Builders of assembly lines for household appliances need a floor-mounted six-axis industrial robot arm to move parts between conveyors and fixtures. They buy under a yearly framework tender, compare offers on price, and do their own repairs. A damaged wrist must therefore come off in the cell with hand tools and plugs, without rewiring.

We expect to build 400 arms a year. They run two shifts indoors at 5 to 40 °C, in dust and oil mist. The control cabinet exists: its drives give 230 V three-phase through plugs at the arm's foot. Tools need 6 bar air and a 24 V, 2 A line at the elbow. The user's own 36 mm hose conduit must be held along the arm.

We mill, turn, weld, cut sheet, paint and assemble in house. Our suppliers cover moulding, forging, castings of every kind, extrusion, heat treatment, gear cutting and grinding, printing, rubber, electronics and drives.

| Need | Target or limit |
|---|---|
| Load at tool face | 6 kg, centre of mass up to 100 mm in front |
| Further load on elbow | 10 kg |
| Reach, foot axis to wrist centre | 1,600 mm |
| Repeatability | ±0.08 mm |
| Turn about the foot | ±180° |
| Speed | three main axes 90°/s, three wrist axes 380°/s, at least |
| Mass, with all it stands on | 250 kg at most (hoist) |
| Floor taken, cabinet plugs off | 700 × 700 mm at most |
| Power off | arm and load held; position known after 30 days |
| Tool face | ISO 9409-1-40-4-M6 |
| Fixing | M16 on a 355 mm square (pedestals); floor anchors on a 460 mm square |
| Safety | ISO 10218-1 |
| Works cost without cabinet | €9,000 |

# The design

## The arm held straight out

The worst holding case is close to the arm level at full reach with both loads on. About the shoulder (J2), the tool load gives 6 × 9.81 × 1.63 = 96 N m and the elbow load about 98 × 0.84 = 82 N m. The arm's own weight gives most of the rest. Without the user's hose conduit, I estimate 591 N m at J2 and 231 N m at the elbow (J3), to be measured on the first arm.

The links are 170 mm out to J2, 590 mm to J3, then 160 mm up and 825 mm along to the wrist centre: 170 + 590 + √(160² + 825²) = 1,600 mm.

## Choices that shape the arm

| Question | Chosen | Rejected, and why |
|---|---|---|
| Holding the shoulder | A reducer rated 600 N m | A spring taking half the moment needs about 3 kN on a 100 mm crank, and two more pivots that work through 200° |
| Lower arm | One-sided, on the reducers' own bearings | A fork adds a second wall and bearing at each joint |
| Cables at the foot | A flat loop round the base column, motor on the axis | A hollow reducer must pass a bundle more than 32 mm thick and its plugs, and pushes the motor aside onto another gear stage |
| Forearm roll (J4) | Hollow reducer, motor beside it | A motor in line forces the wrist's leads outside, where they wind through 340° |
| Wrist motors | In the wrist | Behind the elbow they would relieve J3 by at least 2.6 × 9.81 × 0.63 = 16 N m, but nested shafts would tie the wrist to the elbow |

The price aim decides the foot: a solid reducer with its motor on the axis is the simplest drive. The loop also stays inside the base, within the floor limit.

## Six drives from three motor sizes

| Axis | Motor | Ratio | Motor speed at joint speed | Holding torque needed | Rated |
|---|---|---|---|---|---|
| J1 | 1.5 kW | 120 | 2,900 rpm at 145°/s | none | 460 N m |
| J2 | 1.5 kW | 161 | 2,820 rpm at 105°/s | 591 N m | 600 N m |
| J3 | 750 W | 137 | 3,880 rpm at 170°/s | 231 N m | 245 N m |
| J4 | 750 W | 50 × 61/60 | 3,740 rpm at 441°/s | 12 N m from the load | 50 N m |
| J5 | 200 W | 50 | 3,630 rpm at 435°/s | 12 N m from the load | 17 N m |
| J6 | 200 W | 50 | 4,350 rpm at 522°/s | none with a centred load | 11 N m |

The motors may run at 5,000 rpm. At 80% efficiency the J2 motor gives 4.8 × 161 × 0.8 = 618 N m, so the reducer sets the limit. J1 to J3 have cycloidal reducers, whose paired angular contact bearings carry the links. J4 to J6 have strain wave units with cross roller bearings.

Every motor has a brake. On J2 it holds 6 × 161 = 966 N m, on J3 3.2 × 137 = 438 N m.

Spur gears along the wrist's flanks drive J5 and J6. J5 has three meshes with 0.05 mm of play each: 0.15/16 rad, divided by 50, is 0.6 arcmin. That is why the flanks are ground after hardening. The J6 train passes along the J5 axis to a mitre pair, so the controller must correct J6 whenever J5 moves.

## Iron below the elbow, aluminium beyond

The lower arm is a hollow ductile iron casting with 5.5 mm walls, thicker behind the stops. Taken as a 130 × 77 mm box at its narrow end, it would see about 20 MPa from J2's whole 1,500 N m peak. Stiffness and the blows at the stops decide the material, not this stress.

The forearm tube is 98 mm outside with a 6 mm wall. J3's 610 N m peak gives at most 610,000/37,600 = 16 MPa in the plain tube. A356 yields near 80 MPa even as cast, so aluminium serves there and spares J2 the weight; fatigue at the screwed ends is still to be worked out.

## Ending a full turn

A fixed stop takes away its own width from a full turn. The J1 stop is therefore a 28 mm dog that slides in a slot under the swivel. The pads' faces stand 30 mm from the block's middle, so the dog must shift 30 + 14 = 44 mm. It has 48 mm, which ends J1 about 1° beyond ±180°.

I estimate 48 kN in a runaway at full speed. On a 29 mm lever that bends the dog to 48,000 × 29/2,155 = 650 MPa, so it is 42CrMo4 at 38 HRC, which yields near 1,000 MPa. J2 and J3 end on polyurethane buffers, J4 on thin pads.

## Ways of making 400 a year

Sand patterns suit ten different castings at this volume; permanent moulds for all of them would not fit the price aim. The castings generally have 1° of draft and 3 mm of stock on machined faces.

| Pieces | Material | Process |
|---|---|---|
| Base | ductile iron 500-7 | sand cast, milled |
| Swivel, lower arm | ductile iron | sand cast, milled; the arm's reducer faces and bores ground |
| Elbow and J4 bearing housings, forearm tube, wrist housing and body, covers | aluminium A356 | sand cast, milled or turned |
| Spur gears | 16MnCr5 | turned, hobbed, case hardened, ground |
| Mitre shaft, trunnion, studs, locating pieces, tool flange | C45 | turned |
| Stop dog | 42CrMo4 | turned, milled, hardened |
| Dog guide | S355 | laser cut, drilled |
| J4 stop ring and striker | 450 HB wear steel | laser cut, drilled |
| Gear plates, conduit riser, cable sleeve | aluminium 6061-T6 | laser cut and milled; sawn; turned |
| Floor and clamp plates | S235 | laser cut, tapped |
| Drum cover, slot cover, swivel box and lid, panels | DC01 | laser cut, most bent |
| Lead guide, lead holder, battery board | PA12, NBR, FR4 | printed, laser cut, etched |

Motors, reducers, mitre gears, bearings, seals, connectors and buffers are bought.

## Leads that move with six joints

The harness lies as a 41 × 26 mm band round the column, and its loop rolls at half of J1's rate. It rises through a slot open to the deck's rim, so it goes in with its plugs on. It then runs inside the lower arm, with free loops at J2 and J3. Four 7 mm leads bundle to 17 mm and pass the J4 sleeve's 24 mm bore. A coil in the forearm spreads their twist to an estimated 250° a metre; they are rated for 360°.

An air tube and a user lead end at a plate on the elbow. A holder on the forearm and a clip on the swivel carry the hose conduit.

## Building and repairing

The waist is built aside and lowered onto the base. Then come the shoulder reducer, lower arm, elbow, forearm tube and wrist. The wrist is built and tested aside. Ten M6 screws free it; its four leads are then uncoiled, drawn out of their rubber holder and unplugged. Unplugging cuts off the cells, so J5 and J6 are set to zero again afterwards.

Two lithium cells keep the encoders' counts. They sit behind a lid with four screws, and a diode for each lets them be changed in turn. A 5 mm gauge sets each joint's zero.

## Check against the brief

| Target | Verdict |
|---|---|
| 6 kg and 10 kg | Missed with more than 0.8 kg of conduit at the holder, else to be tested: J2 is estimated at 591 of 600 N m and J3 at 231 of 245 N m without the hose conduit, whose weight may take either over |
| Reach | Met: 1,600 mm |
| Repeatability | To be tested |
| ±180° | Met, stops 1° beyond |
| Speed | Met: 105°/s and 435°/s on the slowest axes |
| Mass | Met on estimate: about 219 kg with the 42 kg floor plate, over my own budget of 205 kg; to be weighed |
| Floor | Met: 520 × 610 mm |
| Arm held | Met by the brakes on estimated loads |
| 30 days | Met: 1 mA × 720 h = 0.72 Ah; one AA lithium cell holds about 2 Ah |
| Supply, tool face, fixing | Met: 230 V motors; four M6 on a 40 mm circle; M16 on 355 mm and anchor holes on 460 mm; the floor plate joins the two hole patterns |
| Air, tool line, conduit | Met: an 8 × 6 mm tube for the 6 bar, 3 A contacts for the 2 A, holder and clip for 36 mm; the conduit's weight stays open at J2 and J3 |
| Wrist exchange | Met: hand tools and plugs, no rewiring; two zeros to set again |
| Dust, oil mist, 5 to 40 °C, two shifts | To be tested; joints have O-rings and shaft seals. The reducers' life must be worked out, and at 40 °C the heat of J2's motor, which holds 591 of its 618 N m |
| ISO 10218-1 | To be assessed |
| €9,000 | Not costed, which must be done before release, with J2's new reducer; sand castings, three motor sizes, repeated gears and the solid J1 reducer serve it |

Weak spots:

- J2 has only 9 N m in hand before the hose conduit is hung on. Each kilogram of it at the forearm's holder takes 9.81 × 1.13 = 11 N m, so above 0.8 kg the elbow can't carry its full 10 kg. J2 needs a stronger reducer with a higher ratio, as its motor gives only 618 N m through this one; its size, and J3's reserve, must be worked out with a filled conduit, and it adds weight and cost.
- The base is heavy, because its foot is solid out to the bolts. Even so, a few corners may reach 250 MPa in a J1 runaway. Grey iron breaks near that stress and the arm could fall, so the base is cast in ductile iron 500-7, which yields near 320 MPa but costs more.
- After any runaway, pads and buffers are replaced. J4's 3 mm pads cannot absorb one, so its reducer must be checked too. Its stop needs thicker pads, sized for the blow at 441°/s, before the arm is released. The steel tooth between them is only about 7 mm wide at its root, so thicker pads will cost J4 some of its ±170°.
- J5 and J6 have no hard stops. With J5 folded right back, only 16 mm lies between the tool face and the fork, so that position is for a bare flange. The controller limits J5 to what the length and width of each tool with its load allow, so that no gripper strikes the fork and drops its load; long or wide tools lose some swing. These limits are entered when a tool is fitted, before it first runs.

Still missing from the model that follows:

- J2's stronger reducer, which holds up its release
- J4's thicker stop pads and the range that they leave, which hold it up too

design.py (build123d, millimetres) builds the pieces and their assembly, and ends with product, the parts list, where each made piece names the folder of its shop programs. Its other words: bodies: what moves as one, the first standing still; joins: how the copies of a body hold; joints: a tree, each at 0 in the pose drawn; stops: copies that meet at the end of a range; couples: gears, screws, belts and cables; cables: drawn only; order: each copy with the way it comes from, and how far; show: about six seconds of the product at work; stands: false if it is held, hung or bolted down; mounted: what a wall, door or bench holds; carries: the load of its use; yearly: how many are made in a year; spec: the ratings, loads, sizes and flows of such a product; drives: what moves each axis; tools: tool points with their payload; tolerances: datums, sizes and fits that matter, by piece. Part 1 of 6:

FILE: design.py
"""Six-axis industrial robot arm: 6 kg payload, 1600 mm reach, floor mounted."""

import functools
import math
from collections import namedtuple

from build123d import *


FORE, AFT = Vector(1, 0, 0), Vector(-1, 0, 0)
LEFT, RIGHT = Vector(0, 1, 0), Vector(0, -1, 0)
UP, DOWN = Vector(0, 0, 1), Vector(0, 0, -1)
SIDES = (1, -1)


def place(point, out=UP, turn=0):
    """The location at a point whose z axis is out, turned about that axis."""
    out = Vector(out)
    across = LEFT if abs(out.X) > 0.9 else FORE
    return Plane(Vector(point), across - out * across.dot(out), out).location * Rot(0, 0, turn)


def spot(at, x=0, y=0, z=0):
    """A point given in a location's own axes."""
    return (at * Pos(x, y, z)).position


def way(at, direction=UP):
    """A direction given in a location's own axes."""
    return spot(at, *direction) - at.position


def ring(at, d, count, start=0, z=0):
    """Points on a bolt circle: count of them evenly spaced, or at a list of angles."""
    angles = [360 * k / count for k in range(count)] if isinstance(count, int) else count
    return [spot(at * Rot(0, 0, start + a), d / 2, 0, z) for a in angles]


def shifted(points, step):
    return [Vector(p) + step for p in points]


# ---------------------------------------------------------------- axes and links
SHOULDER_OUT, SHOULDER_UP = 170, 460
ARM_LENGTH, ELBOW_RISE, WRIST_X, FLANGE_X = 590, 160, 825, 100
POSE = {"J1": 118, "J2": -17, "J3": 15, "J4": 0, "J5": 90, "J6": 0}
RANGE = {"J1": (-180, 180), "J2": (-60, 140), "J3": (-155, 80), "J4": (-170, 170), "J5": (-180, 180), "J6": (-360, 360)}
SPEED = {"J1": 145, "J2": 105, "J3": 170, "J4": 441, "J5": 435, "J6": 522}
OVERRUN = 1  # degrees from the end of a range to its hard stop, at least

FLOOR_PLATE, ANCHOR_PITCH, ANCHOR_HOLE = (520, 20), 460, 20  # thickness and anchor holes
PLATE_CLAMPS = [(i * 120, j * 120) for i in SIDES for j in SIDES]  # under the foot; they hold the plate on the mill
ANCHORS = [(i * ANCHOR_PITCH / 2, j * ANCHOR_PITCH / 2) for i in SIDES for j in SIDES]
BASE = Pos(0, 0, FLOOR_PLATE[1])
SWIVEL = BASE * Rot(0, 0, POSE["J1"])
ARM = SWIVEL * Pos(SHOULDER_OUT, 0, SHOULDER_UP) * Rot(0, POSE["J2"], 0)
ELBOW = ARM * Pos(0, 0, ARM_LENGTH) * Rot(0, POSE["J3"], 0)
FOREARM = ELBOW * Pos(0, 0, ELBOW_RISE) * Rot(POSE["J4"], 0, 0)
WRIST = FOREARM * Pos(WRIST_X, 0, 0) * Rot(0, POSE["J5"], 0)

# ---------------------------------------------------------------- shop sizes
DRAFT, STOCK, LEAD_IN, PLAY, PRESS, RACE_FIT = 1, 3, 0.5, 0.06, 0.03, 0.01
EDGE_BREAK, SHEET_BREAK = 0.5, 0.25  # on the cut edges that a hand meets, milled or brushed
PITCH = {3: 0.5, 4: 0.7, 5: 0.8, 6: 1, 8: 1.25, 10: 1.5, 12: 1.75, 16: 2}
CLEAR = {3: 3.4, 4: 4.5, 5: 5.5, 6: 6.6, 8: 9, 10: 11, 16: 18}
HEAD = {3: (5.5, 2.5), 4: (7, 3), 5: (8.5, 4), 6: (10, 5), 8: (13, 6), 10: (16, 8), 16: (24, 14)}  # ISO 4762: head, key
KEYWAY = {3: (1.8, 1.4), 4: (2.5, 1.8), 5: (3, 2.3), 6: (3.5, 2.8)}  # DIN 6885: depth in shaft and hub, by width
PLUG_M, PLUG_PITCH, PLUG_LENGTH, PLUG_FACE = 10, 1, 8, 16  # DIN 906
CLIP_WIDE, CLIP_BAND, CLIP_EAR = 12, 2, 8  # DIN 3016 cable clips; the screw lies CLIP_EAR outside the bundle
HARNESS_D, BAND_WIDE, BAND_THICK = 32, 41, 26  # in the base the harness lies flat, as a band
BACKLASH, DRESSER = 0.025, 20  # the backlash comes off each gear, whose flanks are ground
DOWEL, DOWEL_LONG, DOWEL_PLAY = 6, 16, 0.05
GAUGE = 5  # with an axis at zero, a pin of this size (a stepped blade on J6) lies in a notch or hole on each side of its joint

# ---------------------------------------------------------------- bought drives
Motor = namedtuple("Motor", "frame length flange body band circle spigot shaft reach key screw rotor stack cord torque")
LARGE = Motor(104, 244, 12, 180, 7, 115, 95, 19, 55, 6, 8, 50, 90, 1.8, 4.8)
MEDIUM = Motor(86, 156, 10, 112, 5, 100, 80, 16, 32, 5, 5, 40, 54, 1.5, 2.4)
SMALL = Motor(60, 116, 6, 80, 4, 70, 50, 11, 25, 4, 4, 26, 36, 1.5, 0.64)
SPIGOT_HIGH = 5
POWER_SOCKET, SIGNAL_SOCKET = (142, 18, 20), (226, 0, 17)  # along and across the large motor's side, and the thread
PLUG_D, PLUG_RISE, PLUG_REACH = 24, 26, 88
Lead = namedtuple("Lead", "plug socket key")  # neither plug goes on the other's socket
POWER_LEAD, SIGNAL_LEAD, LATCH = Lead((24, 17, 8), (18, 12, 5), 1), Lead((16, 14, 8), (10, 9, 5), -1), 0.4

Cycloid = namedtuple("Cycloid", "d flange circle count screw spigot depth cord length output out_circle out_count out_screw grip bore ratio")
J1_GEAR = Cycloid(222, 60, 204, 8, 8, 170, 8, 3, 66, 140, 88, 9, 10, 17, 26, 120)
J2_GEAR = Cycloid(183, 22, 171, 16, 6, 148, 30, 3, 30, 140, 96, 15, 8, 14, 26, 161)
J3_GEAR = Cycloid(133, 15, 123, 16, 5, 108, 28, 2.5, 24, 100, 64, 6, 10, 14, 22, 137)
OUTPUT_RING = {J1_GEAR: (60, 3), J2_GEAR: (120, 3), J3_GEAR: (87.5, 3.55)}

# Strain wave units, measured back from the output face: (diameter, far end) of nose, flange and rear cover.
Wave = namedtuple("Wave", "output proud nose flange cover shaft end circle count out_circle out_count out_screw grip ratio")
J4_GEAR = Wave(85, 18, (90, 30), (110, 38), (90, 50), 52, 58, 102, 12, 72, 8, 6, 10, 50)
J5_GEAR = Wave(56, 4, (72, 13), (93, 19), (68, 31), 11, 48, 82, 8, 32, 6, 6, 10, 50)
J6_GEAR = Wave(54, 2, (63, 30), (79, 38), (60, 48), 10, 73, 71, 6, 17, 5, 4, 7, 50)
J4_HOLLOW, J4_HUB_CIRCLE, J4_HUB_SCREWS = 29, 44, 6  # the J4 unit is hollow, and its input is a hub
INPUT_SHOULDER = (14, 2)  # of the J5 and J6 units' shafts: diameter, and height over the cover

Bearing = namedtuple("Bearing", "bore outside width")
B6000, B6001, B6813 = Bearing(10, 26, 8), Bearing(12, 28, 8), Bearing(65, 85, 10)
J4_SEAL, J5_SEAL = Bearing(35, 47, 7), Bearing(70, 85, 7)

# ---------------------------------------------------------------- base
FOOT_X, FOOT_Y, FOOT_TOP, FOOT_PARTING, FOOT_WEB = 220, 224, 20, 14, 12
FOOT_HUB, FOOT_SPOKE = 130, 110  # the foot is solid round the column and from there to each bolt
FOOT_POCKETS = {0: 178, 90: 172, 180: 210, 270: 172}  # between the spokes: direction, outer end
FOOT_PAD, FOOT_PAD_HOLES = (172, 118, 2), [Vector(182, y, FOOT_TOP + 2) for y in (50, 66)]  # along the front notch: back edge, half length, height
NOTCH_MOUTH, NOTCH_FLOOR, NOTCH_DEEP = 122, 82, 40
BOLT_PITCH, BOLT_SEAT = 355, 22
FLOOR_BOLTS = [Vector(i * BOLT_PITCH / 2, j * BOLT_PITCH / 2, BOLT_SEAT) for i in SIDES for j in SIDES]
FOOT_DOWELS = [p + step for p in FLOOR_BOLTS for step in (FORE * math.copysign(23, p.X) - LEFT * math.copysign(20, p.Y), LEFT * math.copysign(28, p.Y) - FORE * math.copysign(10, p.X))]
# For transport an eye bolt DIN 580 M12 goes into each corner, for four slings from a spreader, with J1 at 30, J2 at -30 and J3 at 75
LIFTING_HOLES = FOOT_DOWELS[1::2]
COLUMN_R, COLUMN_WALL, COLUMN_PLATE = 87, 7, 18
DRUM_R, DRUM_SHEET, DRUM_FOOT, DRUM_TOP = 169, 1.5, 23.5, 259
TAB_END, TAB_TOP, DRUM_SPAN, DRUM_FLAT = -132, 176, 123.5, 3  # the drum is rolled DRUM_SPAN each way from the front
BOX_HALF, BOX_TOP, BOX_BACK, BOX_LEAN, BOX_WALL, BOX_RIM = 135, 191, -309, 12.5, 6, 16
SHEET, BEND_R, DRUM_HOLE, PANEL_PLAY = 2, 2, 6, 0.4
TAB_BEND = DRUM_SPAN - 90
TAB_ROOT = 2  # the inside corner above a tab
TAB_SEAT = Vector(DRUM_R, DRUM_FLAT).rotate(Axis.Z, DRUM_SPAN).Y - (BEND_R + DRUM_SHEET) * (1 - math.cos(math.radians(TAB_BEND)))
TAB_SCREWS = {s: [Vector(-121, s * TAB_SEAT, z) for z in (54, 102, 150)] for s in SIDES}
J1_STOP_HALF, J1_STOP_BACK, J1_STOP_TOP = 24, -240, 250
# Under the stop block the collar runs down to the foot as a wall, with a window for the harness, and a rib crosses the junction box's roof
WELL_WALL, WELL_WINDOW, ROOF_RIB = 9, (-40, 80, 85), (-240, -228, 150)  # the window's sides and top; the rib's faces and lower edge
J1_PAD, J1_PAD_X, J1_PAD_SEAT = (44, 30, 14), 198, 16  # each pad lies in a rebate of the stop block
J1_PAD_SCREWS, J1_PAD_FLOOR = [(12, s * 7.5) for s in SIDES], 3.5  # beside the dog's track, and deep under the rubber
DOG_X, DOG_D, DOG_SHOE, DOG_TIP, DOG_TRAVEL = 207, 28, (90, 36, 10), 222, 48
J1_PADS = {s: place((-J1_PAD_X, s * J1_PAD_SEAT, J1_STOP_TOP - J1_PAD[1] / 2), LEFT * s) for s in SIDES}
J1_ZERO, J1_ZERO_BOSS = Rot(0, 0, 213) * Pos(DRUM_R + 1.5, 0, 0), (-5, 3.5, -11, 11, 2)  # the same on the base and on the deck
BOX_PADS = [[Vector(x, s * 79, BOX_TOP + 5) for x in (-220, -179)] for s in SIDES]
BACK = Pos(BOX_BACK, 0, FOOT_PARTING) * Rot(0, BOX_LEAN, 0) * Plane((0, 0, 0), RIGHT, AFT).location  # x across, y up the slope
PLATE_HALF, PLATE_HIGH, PLATE_THICK = 133, 180, 4
PLATE_SCREWS = [(x, y) for x in (-123, -41, 41, 123) for y in (8, 172)] + [(s * 123, y) for s in SIDES for y in (63, 117)]
Heavy = namedtuple("Heavy", "length hood gland cable")
POWER_PLUG, SIGNAL_PLUG = Heavy(93, 76, 40, 20), Heavy(73, 52, 27, 12)  # Han 16B and 10B
HEAVY_WIDE, HEAVY_BASE, HEAVY_Y = 43, 29, 78
CONNECTORS = [(80, POWER_PLUG), (0, SIGNAL_PLUG), (-80, SIGNAL_PLUG)]
AIR_INLET, PLATE_EARTH, BASE_EARTH = (-40, 27), (80, 148), Vector(103, 30, -9)
WELL_R, WELL_CLIP_ANGLE = 136.5, 121
SHELF_X, SHELF_Z = -117, (193, 201)  # a ledge inside the collar, which carries the upper run of the harness loop
WELL_CLIP = Rot(0, 0, WELL_CLIP_ANGLE) * Pos(WELL_R + BAND_WIDE / 2 + CLIP_EAR, 0, FOOT_TOP) * Rot(0, 0, 180)

# ---------------------------------------------------------------- swivel
DECK_R, DECK_UNDER, DECK_TOP, PAD_TOP = 171, 262, 270, 290
J1_CASE_Z, J1_MOTOR_Z = 238, 350
J1_REDUCER, J1_MOTOR = place((0, 0, J1_CASE_Z)), place((0, 0, J1_MOTOR_Z))
COLUMN_TOP = J1_CASE_Z - J1_GEAR.length
J1_DRAIN = Rot(0, 0, 100) * place((COLUMN_R - 3.5, 0, COLUMN_TOP - COLUMN_PLATE / 2), FORE)  # behind the drum cover; it takes a hose for the grease change
CUP_R, CUP_INSIDE, CUP_LOW, CUP_SLOPE, GREASE_R = 85, 73, 356, 42, 74
TOWER_R, TOWER_LEFT, TOWER_RIGHT, TOWER_INSIDE = 99, 32, -62, 87
J2_MOTOR_Y, J2_CASE_Y, FRONT_LUG_Y = 46, -66, -94
J2_REDUCER, J2_MOTOR = (place((SHOULDER_OUT, y, SHOULDER_UP), LEFT, t) for y, t in ((J2_CASE_Y, 0), (J2_MOTOR_Y, -90)))
TOWER_HOLES = [Vector(SHOULDER_OUT, y, SHOULDER_UP + TOWER_R + 3) for y in (7, -22)]
J2_ZERO_R, ZERO_BLOCK_Y = 113, (-61, -42)
DECK_FRAME, DECK_FRAME_AT = (18, 60), Rot(0, 0, 140) * Pos(146, 0, DECK_TOP)
RIB_IN, RIB_OUT, RIB_TOP, LUG_X, LUG_Y = 32, 46, 300, -192, 46
# The deck is open between the ribs, from a cross rib to its rim: the harness is laid in from behind with its plugs on, and clipped to the cross rib.
RIB_DRAFT, CROSS_RIB, RAMP = 1.5, (-114, -102, 296), 62  # back, front and top of the cross rib; the slope of the harness there
SLOT_WALL = place((CROSS_RIB[0], 0, DECK_UNDER), AFT.rotate(Axis.Y, RIB_DRAFT))  # x left, y down
SLOT_BAND = SLOT_WALL * Pos(2, -18) * Rot(0, 0, RAMP - 90)  # y runs down the harness
SLOT_CLIPS = [SLOT_BAND * Rot(0, 0, turn) * Pos(-BAND_THICK / 2 - CLIP_EAR, -8) for turn in (0, 180)]
SLOT_SCREWS = [Vector(x, s * 38, RIB_TOP) for x in (-104, -159) for s in SIDES]
SLOT_BACK, SLOT_DROP = -207, 36
GUIDE_Z, GUIDE, GUIDE_THICK, GUIDE_GRIP, SHOE_PLAY = 265, (60, 200), 12, 6, 0.3
GUIDE_SCREWS = [(i * 23, j * y) for i in SIDES for j in SIDES for y in (9, 27, 84)]  # at either end of its travel the shoe's heel bears beside the middle ones
TRACK_TOP = 285  # of the hump over the dog's track
CAN_AFT, CAN_FORE, CAN_LEFT, CAN_DEEP, CAN_TOP, CAN_FOOT = -32, 104, 128, 39, 457, 20
CAN_SCREWS = [Vector(x, CAN_LEFT + 12, PAD_TOP) for x in (-8, 72)]
CAN_POSTS = [(x, z) for x in (CAN_AFT + 13, CAN_FORE - 13) for z in (PAD_TOP + 32, CAN_TOP - 13)]
CAN_BACK = CAN_LEFT - CAN_DEEP
CAN_BOSS = Vector(26, CAN_BACK, 430)
CAN_GLAND, GLAND_M, STANDOFF_D = Vector(CAN_AFT, CAN_LEFT - 21, CAN_TOP - 30), 12, 4.2
BOARD, BOARD_HOLES, BOARD_LIFT = (90, 56, 1.6), [(i * 40, j * 23) for i in SIDES for j in SIDES], 8
BOARD_OUTLETS = [(11 * (k - 2.5), -15) for k in range(6)]
BOARD_AT = place(((CAN_AFT + CAN_FORE) / 2, CAN_BACK + BOARD_LIFT, 378), LEFT, 180)
HOLDER, HOLDER_PITCH, HOLDER_AT = (58, 32, 12), 68, BOARD_AT * Pos(0, -54)
CELL_D, CELL_LENGTH, CELL_BAY = 14.3, 50.3, 14.6
FUSE, FUSE_PITCH, FUSE_AT = (26, 12, 14), 36, BOARD_AT * Pos(-56, -16) * Rot(0, 0, 90)
CAN_STANDOFFS = [*(spot(BOARD_AT, *p, -BOARD_LIFT) for p in BOARD_HOLES), *ring(HOLDER_AT, HOLDER_PITCH, 2, z=-BOARD_LIFT), *ring(FUSE_AT, FUSE_PITCH, 2, z=-BOARD_LIFT)]
CLAMP_PLATE, CLAMP_THICK = [(-46, -106), (60, -106), (60, -178), (-12, -178), (-24, -206), (-70, -206), (-70, -180), (-46, -164)], 5
CLAMP_SCREWS = [Vector(x, -124, PAD_TOP) for x in (-28, 40)]
DECK_CLIP, CONDUIT_CLIP = (Pos(x, y, PAD_TOP + CLAMP_THICK) * Rot(0, 0, turn) for x, y, turn in ((-28, -182, 200), (51, -168, 180)))
PAD_SCREWS = CAN_SCREWS + CLAMP_SCREWS
EYE_HOLE, EYE_SCREW = Vector(-58, 137, PAD_TOP), Vector(-52, 106, PAD_TOP)
WINDOW_X = 94  # the pedestal is open from here to the front
J1_PLUGS = [(Vector(0, 2 - CUP_R, 308), RIGHT), (Vector(WINDOW_X, -15, 308), FORE)]
J2_PLUGS = [(Vector(SHOULDER_OUT + x, TOWER_LEFT - 1, SHOULDER_UP + z), LEFT) for x, z in ((0, 77), (0, -77))]

# ---------------------------------------------------------------- lower arm
HUB_FACE, HUB_WEB, ARM_WALL, ARM_CHAMFER, ARM_CROWN = -96, 16, 5.5, 14, 2
LOW_HUB, TOP_HUB = (91, 81, -160), (70, 60, -174)  # radius, radius inside, outer face
# height, inner face, outer face, half width
ARM_ROWS = [(0, -101, -155, 85), (65, -113, -189, 85), (130, -127, -213, 81), (210, -140, -230, 74), (295, -147, -233, 69),
            (375, -146, -226, 66), (450, -136, -213, 65), (520, -119, -194, 65), (590, -102, -169, 66)]
STOP_BACKING = {65: 7, 130: 9, 450: 2, 520: 9}  # by height, how much thicker the inner wall is behind the stop blocks
BUFFER_D, BUFFER_HIGH, BUFFER_STUD = 25, 12, 10
Block = namedtuple("Block", "radius half tall tip")
J2_BLOCK, J3_BLOCK = Block(121, 28, 36, -68), Block(92, 20, 30, -58)
BUFFERS = [(Vector(s * (b.half - 1), b.tip - 14, z), FORE * s) for b, z in ((J2_BLOCK, J2_BLOCK.radius), (J3_BLOCK, ARM_LENGTH - J3_BLOCK.radius)) for s in SIDES]
ARM_HOLES = [Vector(-32, y, z) for y, z in ((-142.5, 398), (-139, 429))]
Locator = namedtuple("Locator", "bore flange thick circle screw")
J2_LOCATOR, J3_LOCATOR = Locator(J2_GEAR.bore, 62, 8, 45, 8), Locator(J3_GEAR.bore, 46, 10, 34, 6)
LOCATOR_REACH, LOCATOR_CORD = 10, 2
LOW_SEAT, TOP_SEAT = (place((0, HUB_FACE - HUB_WEB, z), LEFT) for z in (0, ARM_LENGTH))
ARM_CLIPS = [place((-34.5, -148, 60), RIGHT, -25), place((-10, -142, ARM_LENGTH - 52), RIGHT, 15)]  # on posts in the hubs
ARM_EARTH = place((34.5, -124, 60), RIGHT, -90)
J3_ZERO_X = -69.5

# ---------------------------------------------------------------- elbow and J4 gearbox
J3_MOTOR_Y, J3_CASE_Y, ELBOW_R, ELBOW_INSIDE = 33, HUB_FACE + J3_GEAR.length, 73, 58
J3_REDUCER, J3_MOTOR = place((0, J3_CASE_Y, 0), LEFT), place((0, J3_MOTOR_Y, 0), LEFT, 180)
NECK_LEFT, NECK_RIGHT, NECK_WALL, NECK_TOP = 28, 50, 8, 80
CASE_BACK, CASE_FLOOR, CASE_FRONT, CASE_R, CASE_WALL = 184, 196, 272, 72, 13
BACK_STOCK = STOCK + 2  # on the J4 motor's seat, at the parting; the draft thins it towards the seat's far edge
CAST_BACK = CASE_BACK - BACK_STOCK
Gear = namedtuple("Gear", "module teeth")
PINION, WHEEL = Gear(1, 60), Gear(1, 61)  # ahead of the strain wave unit, which divides their backlash by its ratio


def centres(a, b):
    return a.module * (a.teeth + b.teeth) / 2


def meshed(gear, turn, line, mate):
    """The turn of a mate that lies in the direction line from a gear at that turn."""
    return line + 180 + 180 / mate.teeth - (turn - line) * gear.teeth / mate.teeth


MOTOR_ANGLE = -29
J4_OFFSET = Vector(centres(PINION, WHEEL), 0).rotate(Axis.Z, MOTOR_ANGLE)  # the motor beside the forearm's axis: left, up
SUMP, SUMP_R = Vector(15, -62), 57
J4_AXIS = place((0, 0, ELBOW_RISE), FORE)  # x left, y up, z forward
J4_MOTOR = J4_AXIS * Pos(J4_OFFSET.X, J4_OFFSET.Y, CASE_BACK) * Rot(180, 0, 0)
CASE_SCREWS = [(65.5 * math.cos(math.radians(a)), 65.5 * math.sin(math.radians(a))) for a in (20, 65, 115, 160)] + [(-60, -36), (-35, -96), (18, -113), (60, -86), (65.5, -28)]
CASE_DOWELS = [(-65.5, -4), (65.5, -58)]
NOSE_R, NOSE_FLANGE, NOSE_END, J4_FACE, J4_CORD = 62, 14, 319, 350, 1.5
J4_SEAT, STOP_RING_X = (J4_FACE - end for _, end in (J4_GEAR.flange, J4_GEAR.nose))
SEAL_BOSS, WHEEL_X, WHEEL_WIDE, WHEEL_FLANGE = 208, 210, 8, (57, 6, 3)  # the flange: diameter, thickness, rim round the hub
PINION_HUB, PINION_ROOM = (28, 14), 66
PINION_TURN = meshed(WHEEL, 0, MOTOR_ANGLE, PINION)
SLEEVE_D, SLEEVE_BORE, SLEEVE_SEAT = 28, 24, 27
STOP_RING_R, STOP_THICK, J4_PAD = 61, 12, (14, 12, 3)
STRIKER_R, STRIKER_THICK, STRIKER_NOSE, STRIKER_HALF, STRIKER_X = 62, 15, 3, 24, (343, 367)
STRIKER_SCREWS = [(sum(STRIKER_X) / 2, s * 14) for s in SIDES]
STOP_FLANKS = {s: Rot(0, 0, s * (RANGE["J4"][1] + OVERRUN - 180)) * Pos(-s * (STRIKER_NOSE + J4_PAD[2]), 0) for s in SIDES}  # y runs out along a flank of the ring's tooth
J4_ZERO_R = 51.5
# A guide on the gear case's cast back leads the wrist's leads past the J4 motor and into the sleeve
LEAD_GUIDE = place((CAST_BACK, 0, ELBOW_RISE), AFT.rotate(Axis.Z, DRAFT)) * Pos(-2, 0)  # x left, y down
LEAD_GUIDE_BORE, LEAD_GUIDE_LONG, LEAD_GUIDE_FOOT, LEAD_GUIDE_SCREWS = 19, 20, 4, [(-21, s * 8) for s in SIDES]
LUG_END = -85  # the two stop lugs and the boss of the oil level plug end in one plane, on which the casting is clamped
LUG_TIP, LUG_THICK, LUG_ROOTS = 20, 37, (22, 63)  # across a stop lug's tip and its body; how far its face and its back run on into the hub
CLAMP_HOLES = [Vector(x, -NECK_RIGHT, 67) for x in (60, 100, 140)]
J4_PLUGS = [(spot(J4_AXIS, 0, -118, 240), DOWN), (spot(J4_AXIS, LUG_END, -16, 236), RIGHT),  # drain and level
            (spot(J4_AXIS * Rot(0, 0, 45), CASE_R - 1.5, 0, 222), way(J4_AXIS * Rot(0, 0, 45), FORE))]  # filler
DRAIN_BOSS = (8, 46)  # under the J3 hub, to the left and to the right of the parting
J3_FILLER = Rot(0, -37, 0) * place((2.5 - ELBOW_R, -22, 0), AFT)
J3_PLUGS = [(Vector(0, -30, -ELBOW_R - 9), DOWN), (J3_FILLER.position, way(J3_FILLER))]
PLUGS_SUNK = (0.3, 1.5, 1.5, 0, 1.2)  # the J3 and the J4 plugs, under the lowest side of the face round them
CASE_PAD = [Vector(x, 0, ELBOW_RISE + 76) for x in (198, 228)]
ELBOW_CLIP = Pos(45, -60, 116) * Rot(0, 0, 240)
PANEL_X, PANEL_FOOT, PANEL_WIDE, PANEL_Z = 232, 44, 74, (80, 168)
PANEL_Y = J4_OFFSET.X + 45
PANEL_SCREWS = [Vector(PANEL_X - 27, PANEL_Y, z) for z in (112, 150)]
Round = namedtuple("Round", "y z d thread length bore")
USER_PLUG, AIR_PLUG = Round(139, 143, 30, 20, 52, 0), Round(152, 100, 17, 12, 34, 6)
USER_SCREWS = [(i * 24, j * 17) for i in SIDES for j in SIDES]

# ---------------------------------------------------------------- forearm and wrist
TUBE_START, TUBE_R, TUBE_WALL, TUBE_WEB = 338, 50, 7, 10
RING_X, RING_R, RING_THICK, RING_NECK, RING_CIRCLE, RING_PILOT = 540, 69, 14, 53, 118, 96
RING_ANGLES = (0, 36, 54, 126, 144, 180, 216, 234, 306, 324)
FORE_AXIS, RING_DOWEL = place((0, 0, 0), FORE), Vector(0, -RING_CIRCLE / 2, RING_X)
RISER_X, RISER_FOOT, RISER, CONDUIT_D, CONDUIT_Z = 503, 53, (25, 64, 20), 36, 102
RISER_SCREWS, HOLDER_SCREWS = [(0, s * 9) for s in SIDES], [(0, s * 27) for s in SIDES]
BODY_BACK, BODY_HALF, TINE_R, GAP_HALF, GAP_BACK = 561, 62, 66, 44, 709
BODY_PAD = (628, 702, 50, 6)  # on top and underneath: from, to, half width, height
BAY, BAY_WALL, WINDOW_HALF = (568, 700), 7, 42
STAY_LONG, BULKHEAD_STAYS = 35, [(s * 34, 0) for s in SIDES]  # the bulkhead stands back into the forearm tube
BULKHEAD_X = RING_X + STOCK + 1 - STAY_LONG - SHEET
WRIST_POWER, WRIST_SIGNAL = Round(12, 22, 15, 12, 50, 0), Round(12, -2, 15, 12, 42, 0)  # IEC 61076-2, M12, one of each to a side
HOLDER_STAY, LEAD_HOLDER, WRIST_LEAD = 55, 6, 7  # behind the plugs a rubber plate grips the four leads
WRIST_GEAR, IDLER, GEAR_WIDE, GEAR_HUB = Gear(1, 32), Gear(1, 64), 8, (22, 7)
SIDE_PLATE, SIDE_R, COVER_OUT, COVER_WALL, COVER_GRIP = 8, 58, 102, 4.5, 9
COVER_Y = BODY_HALF + SIDE_PLATE
GEAR_Y = COVER_Y + 2
IDLERS = {s: [WRIST_X - centres(WRIST_GEAR, IDLER) - k * centres(IDLER, IDLER) for k in range(n)] for s, n in ((1, 2), (-1, 3))}
WRIST_MOTORS = {s: place((IDLERS[s][-1] - centres(WRIST_GEAR, IDLER), s * BODY_HALF, 0), RIGHT * s) for s in SIDES}
PLATE_HOLE = {1: J5_GEAR.cover[0], -1: 74}
COVER_BACK = {1: (600, 664), -1: (562, 574)}  # at the flange and at the crown
SCREW_R, COVER_SEAT = 52, 8
COVER_SCREWS = [(x, s * SCREW_R) for x in (616, 700, 790) for s in SIDES] + [(WRIST_X + 43, s * 29) for s in SIDES]
REAR_SCREWS = [(580, s * SCREW_R) for s in SIDES]
PLATE_DOWELS, RIGHT_PLATE_SCREWS = [(765, s * 49) for s in SIDES], [(745, s * 38) for s in SIDES]  # of the right gear plate
COVER_PLUG_X = 745
STUD_HEAD, STUD_CORD, IDLER_HUB, IDLER_LIP = (17, 2.5), 1.5, (34, 3), (23, 1.2)
KNUCKLE_R, KNUCKLE_HALF, KNUCKLE_WEB, KNUCKLE_BORE, J5_FACE = 42, 41, 10, 45, 39
J5_UNIT = place((0, J5_FACE, 0), LEFT)
TOOL_THICK = 16
J6_UNIT = place((FLANGE_X - TOOL_THICK, 0, 0), AFT)
KNUCKLE_NOSE = FLANGE_X - TOOL_THICK - J6_GEAR.flange[1]
TRUNNION_AT = place((0, -KNUCKLE_HALF, 0), RIGHT)
TRUNNION_SPIGOT, TRUNNION_LONG, TRUNNION_CIRCLE, TRUNNION_RACE = 11, 28, 54, 10.5
TRUNNION_CORD, TRUNNION_GROOVE, TRUNNION_RING = 2, -7, 61  # an O-ring on the spigot, and one in the wrist body's face outside the screws
MITRE, MITRE_FACE, MITRE_BACK, MITRE_HUB, MITRE_BORE = Gear(1.5, 20), 6, 27, 22, 10
MITRE_KEY, MITRE_KEY_Z = (3, 10), 20
MITRE_SPACER = FLANGE_X - TOOL_THICK - J6_GEAR.cover[1] - INPUT_SHOULDER[1] - MITRE_BACK  # from the J6 shaft's shoulder to its gear
MITRE_PLUGS = [(UP * s * (KNUCKLE_R - 1), UP * s) for s in SIDES]  # filler and drain
J5_ZERO_R = 51
MITRE_RACES = (32, 57)  # inner faces of the mitre shaft's bearings from the wrist centre
MITRE_CIRCLIP, IDLER_CIRCLIP = (29.4, 1.2), (27.2, 1.2)  # DIN 472 for bores of 28 and 26
TOOL_D, TOOL_CIRCLE, TOOL_RECESS, TOOL_PIN, TOOL_RIM, TOOL_FLOOR, TOOL_PILOT = 50, 40, 25, 6, 62, 5, 8  # ISO 9409-1-40-4-M6
TOOL_DOWEL = (4, 12)  # opposite the pin hole, half in the flange and half in the J6 unit


# ================================================================ features
Feature = namedtuple("Feature", "kind spots out d depth more")
FEATURES = []  # the machined features of the pieces built so far, in order


def outline(plane, corners, radius=0):
    """A face through corners (u, v) or (u, v, radius) of a plane."""
    anticlockwise = sum(a[0] * b[1] - a[1] * b[0] for a, b in zip(corners, corners[1:] + corners[:1])) > 0
    with BuildSketch(plane) as sketch:
        with BuildLine():
            Polyline([c[:2] for c in corners[::1 if anticlockwise else -1]], close=True)
        make_face()
        for u, v, r in ((*c, radius)[:3] for c in corners):
            if r:
                fillet(sketch.vertices().sort_by_distance((u, v, 0))[0], r)
    return sketch.sketch.face()


def oblong(plane, u0, u1, v0, v1, radius=0):
    return outline(plane, [(u0, v0), (u1, v0), (u1, v1), (u0, v1)], radius)


def disc(plane, u, v, radius):
    with BuildSketch(plane) as sketch:
        with Locations((u, v)):
            Circle(radius)
    return sketch.sketch.face()


def hull(plane, circles):
    """The face that a band encloses round circles (u, v, radius), listed anticlockwise."""
    def touch(circle, angle):
        return (circle[0] + circle[2] * math.cos(angle), circle[1] + circle[2] * math.sin(angle))

    pairs = list(zip(circles, circles[1:] + circles[:1]))
    normals = [math.atan2(b[1] - a[1], b[0] - a[0]) - math.acos((a[2] - b[2]) / math.dist(a[:2], b[:2])) for a, b in pairs]
    with BuildSketch(plane) as sketch:
        with BuildLine():
            for k, (a, b) in enumerate(pairs):
                sweep_angle = (normals[k] - normals[k - 1]) % math.tau
                ThreePointArc(touch(a, normals[k - 1]), touch(a, normals[k] - sweep_angle / 2), touch(a, normals[k]))
                Line(touch(a, normals[k]), touch(b, normals[k]))
        make_face()
    return sketch.sketch.face()


def drafted(face, out, height, edge=0, draft=DRAFT):
    """A face drawn out with draft, its far edge rounded."""
    with BuildPart() as part:
        extrude(face if face.normal_at().dot(out) > 0 else -face, height, dir=out, taper=draft)
        if edge:
            fillet(max(part.faces(), key=lambda f: f.center().dot(out)).edges(), edge)
    return part.part.solid()


def parted(face, pull, height):
    """A face drawn out with draft to both sides of the parting."""
    return drafted(face, pull, height).fuse(drafted(face, -pull, height))


def prism(face, out, height, edge=0):
    """A face drawn out straight, the edges of both ends rounded."""
    with BuildPart() as part:
        extrude(face, height, dir=out)
        if edge:
            ends = sorted(part.faces(), key=lambda f: f.center().dot(out))
            fillet(ends[0].edges() + ends[-1].edges(), edge)
    return part.part.solid()


def revolved(section, at=Pos(), radius=0):
    """A section of (radius, height) corners turned about a location's z axis."""
    with BuildPart() as part:
        revolve(outline(Plane.XZ, section, radius), Axis.Z)
    return part.part.solid().moved(at)


def rod(d, z0, z1, at=Pos(), bore=0):
    return revolved([(bore / 2, z0), (d / 2, z0), (d / 2, z1), (bore / 2, z1)], at)


def turned(section):
    """A lathe piece from its half section; a third number breaks that corner at 45 degrees."""
    corners = []
    for before, (r, z, *edge), after in zip(section[-1:] + section[:-1], section, section[1:] + section[:1]):
        for other in (before, after) if edge else ():
            share = edge[0] / math.dist(other[:2], (r, z))
            corners.append((r + (other[0] - r) * share, z + (other[1] - z) * share))
        corners += [] if edge else [(r, z)]
    FEATURES.append(Feature("turn", [], UP, 0, 0, {"section": corners}))
    revolve(outline(Plane.XZ, corners), Axis.Z)


def sink(kind, spots, out, d, depth, section, **more):
    """Takes a round feature out of the piece at each spot."""
    spots = [Vector(p) for p in spots]
    tool = revolved(section)
    with Locations(*(place(p, out) for p in spots)):
        add(tool, mode=Mode.SUBTRACT)
    FEATURES.append(Feature(kind, spots, Vector(out), d, depth, more))


def point(d):
    """Height of a 140 degree drill point."""
    return d / 2 * math.tan(math.radians(20))


def drill(spots, out, d, depth, through=True, above=0):
    sink("drill", spots, out, d, depth, [(0, above), (d / 2, above), (d / 2, -depth), (0, -depth - point(d))], through=through, above=above)


def tap(spots, out, m, depth, through=False, above=0, pitch=None):
    """A metric thread at its major diameter; a blind one is drilled three pitches deeper."""
    pitch = pitch or PITCH[m]
    core, end = round(m - pitch + 0.01, 1), depth + (2 if through else 3) * pitch
    rest = [(m / 2, -end), (0, -end - point(core))] if through else [(m / 2, -depth), (core / 2, -depth), (core / 2, -end), (0, -end - point(core))]
    sink("tap", spots, out, m, depth, [(0, above), (m / 2, above), *rest], through=through, above=above, core=core, end=end, pitch=pitch)


def ream(spots, out, d, depth, through=False):
    """An H7 hole with a lead-in."""
    core = round(d - 0.2, 1)
    rest = [(d / 2, -depth - 1), (0, -depth - 1)] if through else [(d / 2, -depth), (core / 2, -depth), (core / 2, -depth - 1), (0, -depth - 1 - point(core))]
    sink("ream", spots, out, d, depth, [(0, 0), (d / 2 + LEAD_IN, 0), (d / 2, -LEAD_IN), *rest], through=through, core=core)


def bore(spots, out, d, depth, cored=0, fit=False, lead=0):
    """A flat-bottomed round seat. cored: the hole that is there before; lead: how deep its lead-in lies, if it is a fit."""
    wall = [(d / 2 + LEAD_IN, 0), *([(d / 2 + LEAD_IN, -lead)] if lead else []), (d / 2, -lead - LEAD_IN)] if fit else [(d / 2, 0)]
    sink("bore", spots, out, d, depth, [(0, 0), *wall, (d / 2, -depth), (0, -depth)], cored=cored, fit=fit, lead=lead)


def mouth(spots, out, d, above=0):
    """A chamfer on the mouth of a hole, or a lead-in at the far end of a through bore; above: how far a sloping face rises round it."""
    sink("mouth", spots, out, d, 2 * LEAD_IN, [(0, above), (d / 2 + LEAD_IN + above, above), (d / 2, -LEAD_IN), (0, -LEAD_IN)])


def skim(spots, out, d, stock=STOCK, cored=0):
    """A round face, cut down to the spots."""
    bore(shifted(spots, Vector(out) * stock), out, d, stock, cored)


def face_off(at, length, width, stock=STOCK):
    """A flat face at a location: length along its x, and right across the work."""
    with Locations(at):
        Box(length, width, stock, align=(Align.CENTER, Align.CENTER, Align.MIN), mode=Mode.SUBTRACT)
    FEATURES.append(Feature("face", [at.position], way(at), length, stock, {"along": way(at, FORE), "width": width}))


def face_in(at, length, width, cutter, stock=STOCK):
    """A flat face that a face mill reaches from one side only: from a location, open along its x."""
    extrude(oblong(Plane(at), 0, length + cutter, -width / 2, width / 2, cutter / 2), stock, dir=way(at), mode=Mode.SUBTRACT)
    FEATURES.append(Feature("pad", [at.position], way(at), length, stock, {"along": way(at, FORE), "width": width, "cutter": cutter}))


def break_edges(part, at, pick=lambda edge: True):
    """Chamfers the outline of the cut faces that lie in a location's plane: all of it, or the edges that are picked."""
    out = way(at)
    for face in part.faces().filter_by(GeomType.PLANE):
        if face.normal_at().dot(out) > 0.9999 and abs((face.center() - at.position).dot(out)) < 0.01:
            if edges := face.outer_wire().edges().filter_by(pick):
                chamfer([edge for edge in part.edges() if any((edge @ 0.5 - other @ 0.5).length < 0.001 for other in edges)], EDGE_BREAK)
                FEATURES.append(Feature("break", [at.position], out, 0, EDGE_BREAK, {"outline": face.outer_wire(), "edges": edges}))


def gate_seat(axis, radius, span, length):
    """Where the runner is dressed off a round face: span degrees each side of a location's x axis."""
    with BuildSketch(Plane(axis)) as sketch:
        SlotArc(Edge.make_circle(radius + DRESSER / 2, start_angle=-span, end_angle=span), DRESSER)
    extrude(sketch.sketch, length / 2, both=True, mode=Mode.SUBTRACT)
    FEATURES.append(Feature("gate", [axis.position], way(axis), 2 * radius, length, {"along": way(axis, FORE), "span": span}))


def slot(a, b, out, width, depth):
    """A round-ended slot between two centres."""
    a, b = Vector(a), Vector(b)
    with BuildSketch(Plane((a + b) / 2, b - a, out)) as sketch:
        SlotCenterToCenter((b - a).length, width)
    extrude(sketch.sketch, -depth, mode=Mode.SUBTRACT)
    FEATURES.append(Feature("slot", [a, b], Vector(out), width, depth, {}))


def ring_groove(at, inside, cord):
    """For an O-ring that is squeezed between two faces."""
    r, wide, deep = inside / 2, round(1.35 * cord, 1), ring_step(cord)
    sink("groove", [at.position], way(at), inside, deep, [(r, 0), (r + wide, 0), (r + wide, -deep), (r, -deep)], width=wide)


def zero_notch(at, depth):
    """For the gauge, whose middle is at the location; open along its x."""
    slot(at.position, spot(at, 8), way(at), GAUGE, depth)


def oval_rim(length, width, top, high, blank):
    """Takes a round head of diameter blank down to an oval that lies along y."""
    with BuildSketch(level(top)) as waste:
        Circle(blank / 2 + 1)
        SlotOverall(length, width, rotation=90, mode=Mode.SUBTRACT)
    extrude(waste.sketch, -high, mode=Mode.SUBTRACT)
    FEATURES.append(Feature("rim", [Vector(0, s * (length - width) / 2, top) for s in SIDES], UP, width, high, {"blank": blank}))


def keyway(bore_d, width, z0, z1):
    """A broached keyway on the +x side of a bore."""
    reach = bore_d / 2 + KEYWAY[width][1]
    with Locations((0, 0, z0)):
        Box(reach, width, z1 - z0, align=(Align.MIN, Align.CENTER, Align.MIN), mode=Mode.SUBTRACT)
    FEATURES.append(Feature("keyway", [], UP, width, reach, {"from": z0, "to": z1}))


def key_seat(shaft_d, key, middle):
    width, length = key
    ends = [(shaft_d / 2, 0, middle + s * (length - width) / 2) for s in SIDES]
    slot(*ends, FORE, width, KEYWAY[width][0])


def sealed_seat(at, spigot, cord, depth, cored=0, out=UP, gap=0):
    """The register of a motor, reducer or cap, with the step that squeezes its O-ring by 23%."""
    out, step = way(at, out), ring_step(cord) - gap
    bore([at.position], out, spigot + 2 * round(1.35 * cord, 1), step, cored)
    bore([at.position - out * step], out, spigot, depth - step, cored, fit=True)


def ring_step(cord):
    return round(0.77 * cord, 1)


def plug_holes(plugs, wall, stock=5, above=0):
    """For taper plugs, which seal in the thread: under a spot face, or sunk by above in the cast face."""
    for p, out in plugs:
        if stock:
            skim([p], out, PLUG_FACE, stock)
        tap([p], out, PLUG_M, wall, through=True, above=above, pitch=PLUG_PITCH)


def tooth_outline(gear, plane=Plane.XY, backlash=BACKLASH):
    """Involute teeth, 20 degrees, 2.25 modules deep, with a tooth on the x axis."""
    pitch_r, press = gear.module * gear.teeth / 2, math.radians(20)
    base, tip, root = pitch_r * math.cos(press), pitch_r + gear.module, pitch_r - 1.25 * gear.module

    def half(r):
        roll = math.acos(min(base / r, 1))
        return (math.pi * gear.module / 2 - backlash) / (2 * pitch_r) + math.tan(press) - press - math.tan(roll) + roll

    def at(r, angle):
        return plane.from_local_coords((r * math.cos(angle), r * math.sin(angle)))

    radii, step, edges = [root + (tip - root) * k / 5 for k in range(6)], math.tau / gear.teeth, []
    for middle in (k * step for k in range(gear.teeth)):
        edges += [Edge.make_spline([at(r, middle - half(r)) for r in radii]),
                  Edge.make_three_point_arc(at(tip, middle - half(tip)), at(tip, middle), at(tip, middle + half(tip))),
                  Edge.make_spline([at(r, middle + half(r)) for r in reversed(radii)]),
                  Edge.make_line(at(root, middle + half(root)), at(root, middle + step - half(root)))]
    return Face(Wire(edges))


def tip_r(gear):
    return gear.module * (gear.teeth / 2 + 1)


def teeth(gear, z0, z1):
    """Cuts the tooth gaps into a blank."""
    plane = Plane.XY.offset(z0)
    gaps = Face(disc(plane, 0, 0, tip_r(gear) + 1).outer_wire(), [tooth_outline(gear, plane).outer_wire()])
    extrude(gaps, z1 - z0, dir=UP, mode=Mode.SUBTRACT)
    FEATURES.append(Feature("teeth", [], UP, gear.module, gear.teeth, {"from": z0, "to": z1}))


def folded(plane, path, thick, depth):
    """Sheet along a path of outside corners in a plane, the metal on the path's left, drawn out by depth."""
    points = [Vector(*p) for p in path]
    lefts = [Vector(-(b - a).Y, (b - a).X).normalized() for a, b in zip(points, points[1:])]
    mitres = [lefts[0], *((a + b) / (1 + a.dot(b)) for a, b in zip(lefts, lefts[1:])), lefts[-1]]
    turns = [0, *(a.cross(b).Z for a, b in zip(lefts, lefts[1:])), 0]
    outer = [(p.X, p.Y, t and BEND_R + thick * (t > 0)) for p, t in zip(points, turns)]
    inner = [((p + m * thick).X, (p + m * thick).Y, t and BEND_R + thick * (t < 0)) for p, m, t in zip(points, mitres, turns)]
    return prism(outline(plane, outer + inner[::-1]), plane.z_dir, depth)


def pierce(spots, out, d, thick):
    """Holes cut with the blank of a sheet piece."""
    sink("pierce", spots, out, d, thick, [(0, 0.5), (d / 2, 0.5), (d / 2, -thick - 0.5), (0, -thick - 0.5)])


# ================================================================ castings
# Each has an outer body with its machining stock, and the hollows that its cores leave.
def cast(body, hollows):
    add(body)
    add(list(hollows), mode=Mode.SUBTRACT)


def blend(part, radius, *points):
    """Rounds the inside corner that lies nearest to each point."""
    edges = part.edges()
    fillet([min(edges, key=lambda e: (e @ 0.5 - Vector(p)).length) for p in points], radius)


def level(z):
    return Plane.XY.offset(z)


def side(y):
    """The plane at y, with coordinates x and z."""
    return Plane.XZ.offset(-y)


def across(x):
    """The plane at x, with coordinates y and z."""
    return Plane.YZ.offset(x)


def foot_outline(z, inset=0):
    x, y, mouth, floor = FOOT_X - inset, FOOT_Y - inset, NOTCH_MOUTH + inset / 2, NOTCH_FLOOR + inset / 2
    front = [(x, -y, 20 - inset), (x, -mouth), (x - 26, -floor), (x - 26, floor), (x, mouth), (x, y, 20 - inset)]
    flank = [(mouth, y), (floor, y - NOTCH_DEEP), (-floor, y - NOTCH_DEEP), (-mouth, y), (-x, y, 20 - inset)]
    return outline(level(z), front + flank + [(u, -v, *r) for u, v, *r in reversed(flank)], 10)


def behind(offset):
    """All that lies further out than offset from the junction box's sloping back."""
    return prism(oblong(Plane(BACK).offset(offset), -200, 200, -60, 300), way(BACK), 120)


def well_shelf():
    return prism(oblong(side(BOX_HALF), -DRUM_R - 9, SHELF_X, *SHELF_Z, 3), RIGHT, 2 * BOX_HALF) & rod(2 * DRUM_R - 6, 0, DRUM_TOP)

@functools.cache
def base_body():
    with BuildPart() as junction_box:
        add(drafted(oblong(level(FOOT_PARTING), BOX_BACK - 20, -60, -BOX_HALF - 3, BOX_HALF + 3), UP, BOX_TOP - FOOT_PARTING, 5))
        add(behind(STOCK), mode=Mode.SUBTRACT)
        add(drafted(oblong(level(BOX_TOP - 4), J1_STOP_BACK, -164, -J1_STOP_HALF, J1_STOP_HALF, 5), UP, J1_STOP_TOP - BOX_TOP + 4, 1.5, 0))
        blend(junction_box, 5, (J1_STOP_BACK, 0, BOX_TOP))
        for s in SIDES:
            rebate = oblong(side(s * J1_PAD_SEAT), -J1_PAD_X - J1_PAD[0] / 2 - 1.5, -150, J1_STOP_TOP - J1_PAD[1] - 1.5, J1_STOP_TOP + 9, 2)
            add(prism(rebate, LEFT * s, 12), mode=Mode.SUBTRACT)
        # the collar that carries the drum's surface on above the box
        sector = oblong(level(BOX_TOP - 8), -200, -90, -BOX_HALF + 1, BOX_HALF - 1)
        add(prism(sector, UP, 90) & revolved([(0, BOX_TOP - 8), (DRUM_R + 8, BOX_TOP - 8), (DRUM_R + 8, BOX_TOP - 0.5), (DRUM_R + 2, BOX_TOP - 0.5, 5), (DRUM_R + 0.7, DRUM_TOP), (0, DRUM_TOP)]))
        add([drafted(hull(level(BOX_TOP - 2), [(p.X, p.Y, 12) for p in pad]), UP, 7, 1.5, 5) for pad in BOX_PADS])
        add(prism(oblong(Plane(J1_ZERO * Pos(0, 0, DRUM_TOP)), *J1_ZERO_BOSS), DOWN, 28))
        add(prism(oblong(side(TAB_SEAT), TAB_END - 2, -101, FOOT_PARTING, TAB_TOP + 2), RIGHT, 2 * TAB_SEAT))
        blend(junction_box, 2, *((TAB_END - 2, s * (BOX_HALF + 2), TAB_TOP / 2 + 10) for s in SIDES))
        add(revolved([(0, 0), (DRUM_R - 10, 0), (DRUM_R - 5.5, DRUM_TOP + 5), (0, DRUM_TOP + 5)]), mode=Mode.SUBTRACT)
        add(drafted(oblong(level(DRUM_TOP + 5), -101, 0, -150, 150), DOWN, DRUM_TOP + 5), mode=Mode.SUBTRACT)
    pockets = [outline(level(-STOCK).rotated((0, 0, turn)), [(r, s * (r - FOOT_SPOKE / math.sqrt(2))) for s in SIDES for r in (FOOT_HUB, end)[::s]], 6) for turn, end in FOOT_POCKETS.items()]
    with BuildPart() as base:
        add(drafted(foot_outline(FOOT_PARTING), UP, FOOT_TOP - FOOT_PARTING, 2, 3))
        add(drafted(foot_outline(FOOT_PARTING), DOWN, FOOT_PARTING + STOCK, 0, 2))
        add([drafted(f, UP, FOOT_WEB + STOCK, 3, 2) for f in pockets], mode=Mode.SUBTRACT)
        for p in FLOOR_BOLTS:
            i, j = math.copysign(1, p.X), math.copysign(1, p.Y)
            pad = [(i * u, j * v) for u, v in ((143, 219), (143, 158), (158, 143), (215, 143), (215, 203), (199, 219))]
            add(drafted(outline(level(FOOT_TOP - 1), pad, 6), UP, 5, 0, 10))
        back, half, high = FOOT_PAD
        front = [(FOOT_X - 30, NOTCH_FLOOR + 2), (FOOT_X - 8, half), (back, half)]
        add(drafted(outline(level(FOOT_TOP - 1), front + [(x, -y) for x, y in reversed(front)], 5), UP, high + 1, 0.8, 15))
        top = COLUMN_TOP + 2 * STOCK
        add(revolved([(0, FOOT_PARTING), (COLUMN_R + 9, FOOT_PARTING), (COLUMN_R + 9, FOOT_TOP - 1), (COLUMN_R, FOOT_TOP + 12, 12), (COLUMN_R - 3, top), (0, top)]))
        add([junction_box.part, well_shelf()])
    return base.part


@functools.cache
def base_hollows():
    inside, roof = COLUMN_R - COLUMN_WALL, COLUMN_TOP - COLUMN_PLATE - 2
    column = revolved([(0, -40), (inside - 1, -40), (inside, -STOCK), (inside - 3, roof, 6), (0, roof)])
    half = BOX_HALF + 3 - BOX_WALL
    with BuildPart() as tunnel:
        add(drafted(oblong(level(FOOT_TOP + 1), BOX_BACK, -90, -half, half, 6), UP, BOX_TOP - BOX_WALL - FOOT_TOP - 1, 4))
        add(behind(-12), mode=Mode.SUBTRACT)
        add(revolved([(0, 0), (COLUMN_R + 46, 0), (COLUMN_R + 50, BOX_TOP), (0, BOX_TOP)]), mode=Mode.SUBTRACT)
        wall = revolved([(DRUM_R - 11, 0), (DRUM_R - 9 + WELL_WALL, 0), (DRUM_R - 6 + WELL_WALL, BOX_TOP), (DRUM_R - 8, BOX_TOP)])
        add(wall - prism(oblong(across(-DRUM_R - 20), *WELL_WINDOW[:2], 0, WELL_WINDOW[2], 25), FORE, 90), mode=Mode.SUBTRACT)
        add(prism(oblong(side(BOX_HALF), *ROOF_RIB, BOX_TOP + 9, 4), RIGHT, 2 * BOX_HALF), mode=Mode.SUBTRACT)
        add(prism(oblong(side(J1_STOP_HALF + 6), ROOF_RIB[0] + 2, 4 - DRUM_R, BOX_TOP - 2 * BOX_WALL - 4, BOX_TOP + 9), RIGHT, 2 * J1_STOP_HALF + 12), mode=Mode.SUBTRACT)
        add(prism(oblong(Plane(BACK).offset(-20), BOX_RIM - PLATE_HALF, PLATE_HALF - BOX_RIM, BOX_RIM, PLATE_HIGH - BOX_RIM + 1, 8), way(BACK), 30))
        boss = [(BASE_EARTH.X, BASE_EARTH.Y, 10), (BASE_EARTH.X + 26, BASE_EARTH.Y - 19, 12)]
        add(prism(hull(Plane(BACK).offset(BASE_EARTH.Z + 2), boss), way(BACK, DOWN), 17), mode=Mode.SUBTRACT)
    return column, tunnel.part.solid()


def make_base():
    body, hollows = base_body(), base_hollows()
    with BuildPart() as part:
        cast(body, hollows)
        face_off(place((0, 0, 0), DOWN), 2 * FOOT_X + 4, 2 * FOOT_Y + 4)
        carrier = ring(J1_REDUCER, J1_GEAR.out_circle, J1_GEAR.out_count, z=-J1_GEAR.length - COLUMN_PLATE)
        skim(carrier, DOWN, 20)
        drill([Vector(p.X, p.Y, 0) for p in FLOOR_BOLTS], DOWN, CLEAR[16], BOLT_SEAT + 2)
        drill([Vector(p.X, p.Y, 0) for p in FOOT_DOWELS[::2]], DOWN, 10, BOLT_SEAT + 2)
        tap([Vector(p.X, p.Y, 0) for p in LIFTING_HOLES], DOWN, 12, BOLT_SEAT + 2, through=True)
        tap([spot(WELL_CLIP, z=-FOOT_TOP)], DOWN, 5, FOOT_TOP, through=True)
        skim(FLOOR_BOLTS, UP, 36, 2, cored=CLEAR[16])
        for spots, d in ((FLOOR_BOLTS, 36), (FOOT_DOWELS[::2], 10), (LIFTING_HOLES, 12)):
            mouth(shifted(spots, UP * 2), UP, d)
        skim([(0, 0, COLUMN_TOP + STOCK)], UP, 2 * COLUMN_R + 4)
        bore([(0, 0, COLUMN_TOP + STOCK)], UP, J1_GEAR.output, STOCK, fit=True)
        drill(shifted(carrier, UP * COLUMN_PLATE), UP, CLEAR[10], COLUMN_PLATE + 1)
        # the old grease leaves the reducer downward, through the column's plate
        drill([(0, 0, COLUMN_TOP)], UP, 16, COLUMN_PLATE / 2 + 1, through=False)
        drill([J1_DRAIN.position], way(J1_DRAIN), 7, COLUMN_R - 6, above=2)
        tap([J1_DRAIN.position], way(J1_DRAIN), PLUG_M, PLUG_LENGTH + 2, above=2, pitch=PLUG_PITCH)
        tap([p for pad in BOX_PADS for p in pad], UP, 8, 11, through=True, above=1)
        mouth([p for pad in BOX_PADS for p in pad], UP, 8)
        tap(FOOT_PAD_HOLES, UP, 4, 6)
        mouth(FOOT_PAD_HOLES, UP, 4)
        zero_notch(J1_ZERO * Pos(0, 0, DRUM_TOP), 18)
        face_off(BACK * Pos(0, PLATE_HIGH / 2) * Rot(0, 0, 90), PLATE_HIGH + 20, 2 * BOX_HALF + 12, STOCK + 1)
        break_edges(part, BACK)
        tap([spot(BACK, *p) for p in PLATE_SCREWS], way(BACK), 4, 6.5)
        skim([spot(BACK, *BASE_EARTH)], way(BACK), 24, 2)
        tap([spot(BACK, *BASE_EARTH)], way(BACK), 4, 7)
        for s in SIDES:
            tap(TAB_SCREWS[s], LEFT * s, 5, 9, through=True)
            tap([spot(J1_PADS[s], *p) for p in J1_PAD_SCREWS], LEFT * s, 4, 9)
    return part.part


def stop_face(block, angle, lead):
    """Where a buffer's face lies, as two points of the x z plane, with its link turned by angle; lead is the side that runs ahead."""
    reach = block.half - 1 + BUFFER_HIGH
    points = [spot(Rot(0, angle, 0), lead * reach, 0, block.radius + r) for r in (-14, 14)]
    return [(p.X, p.Z) for p in points]
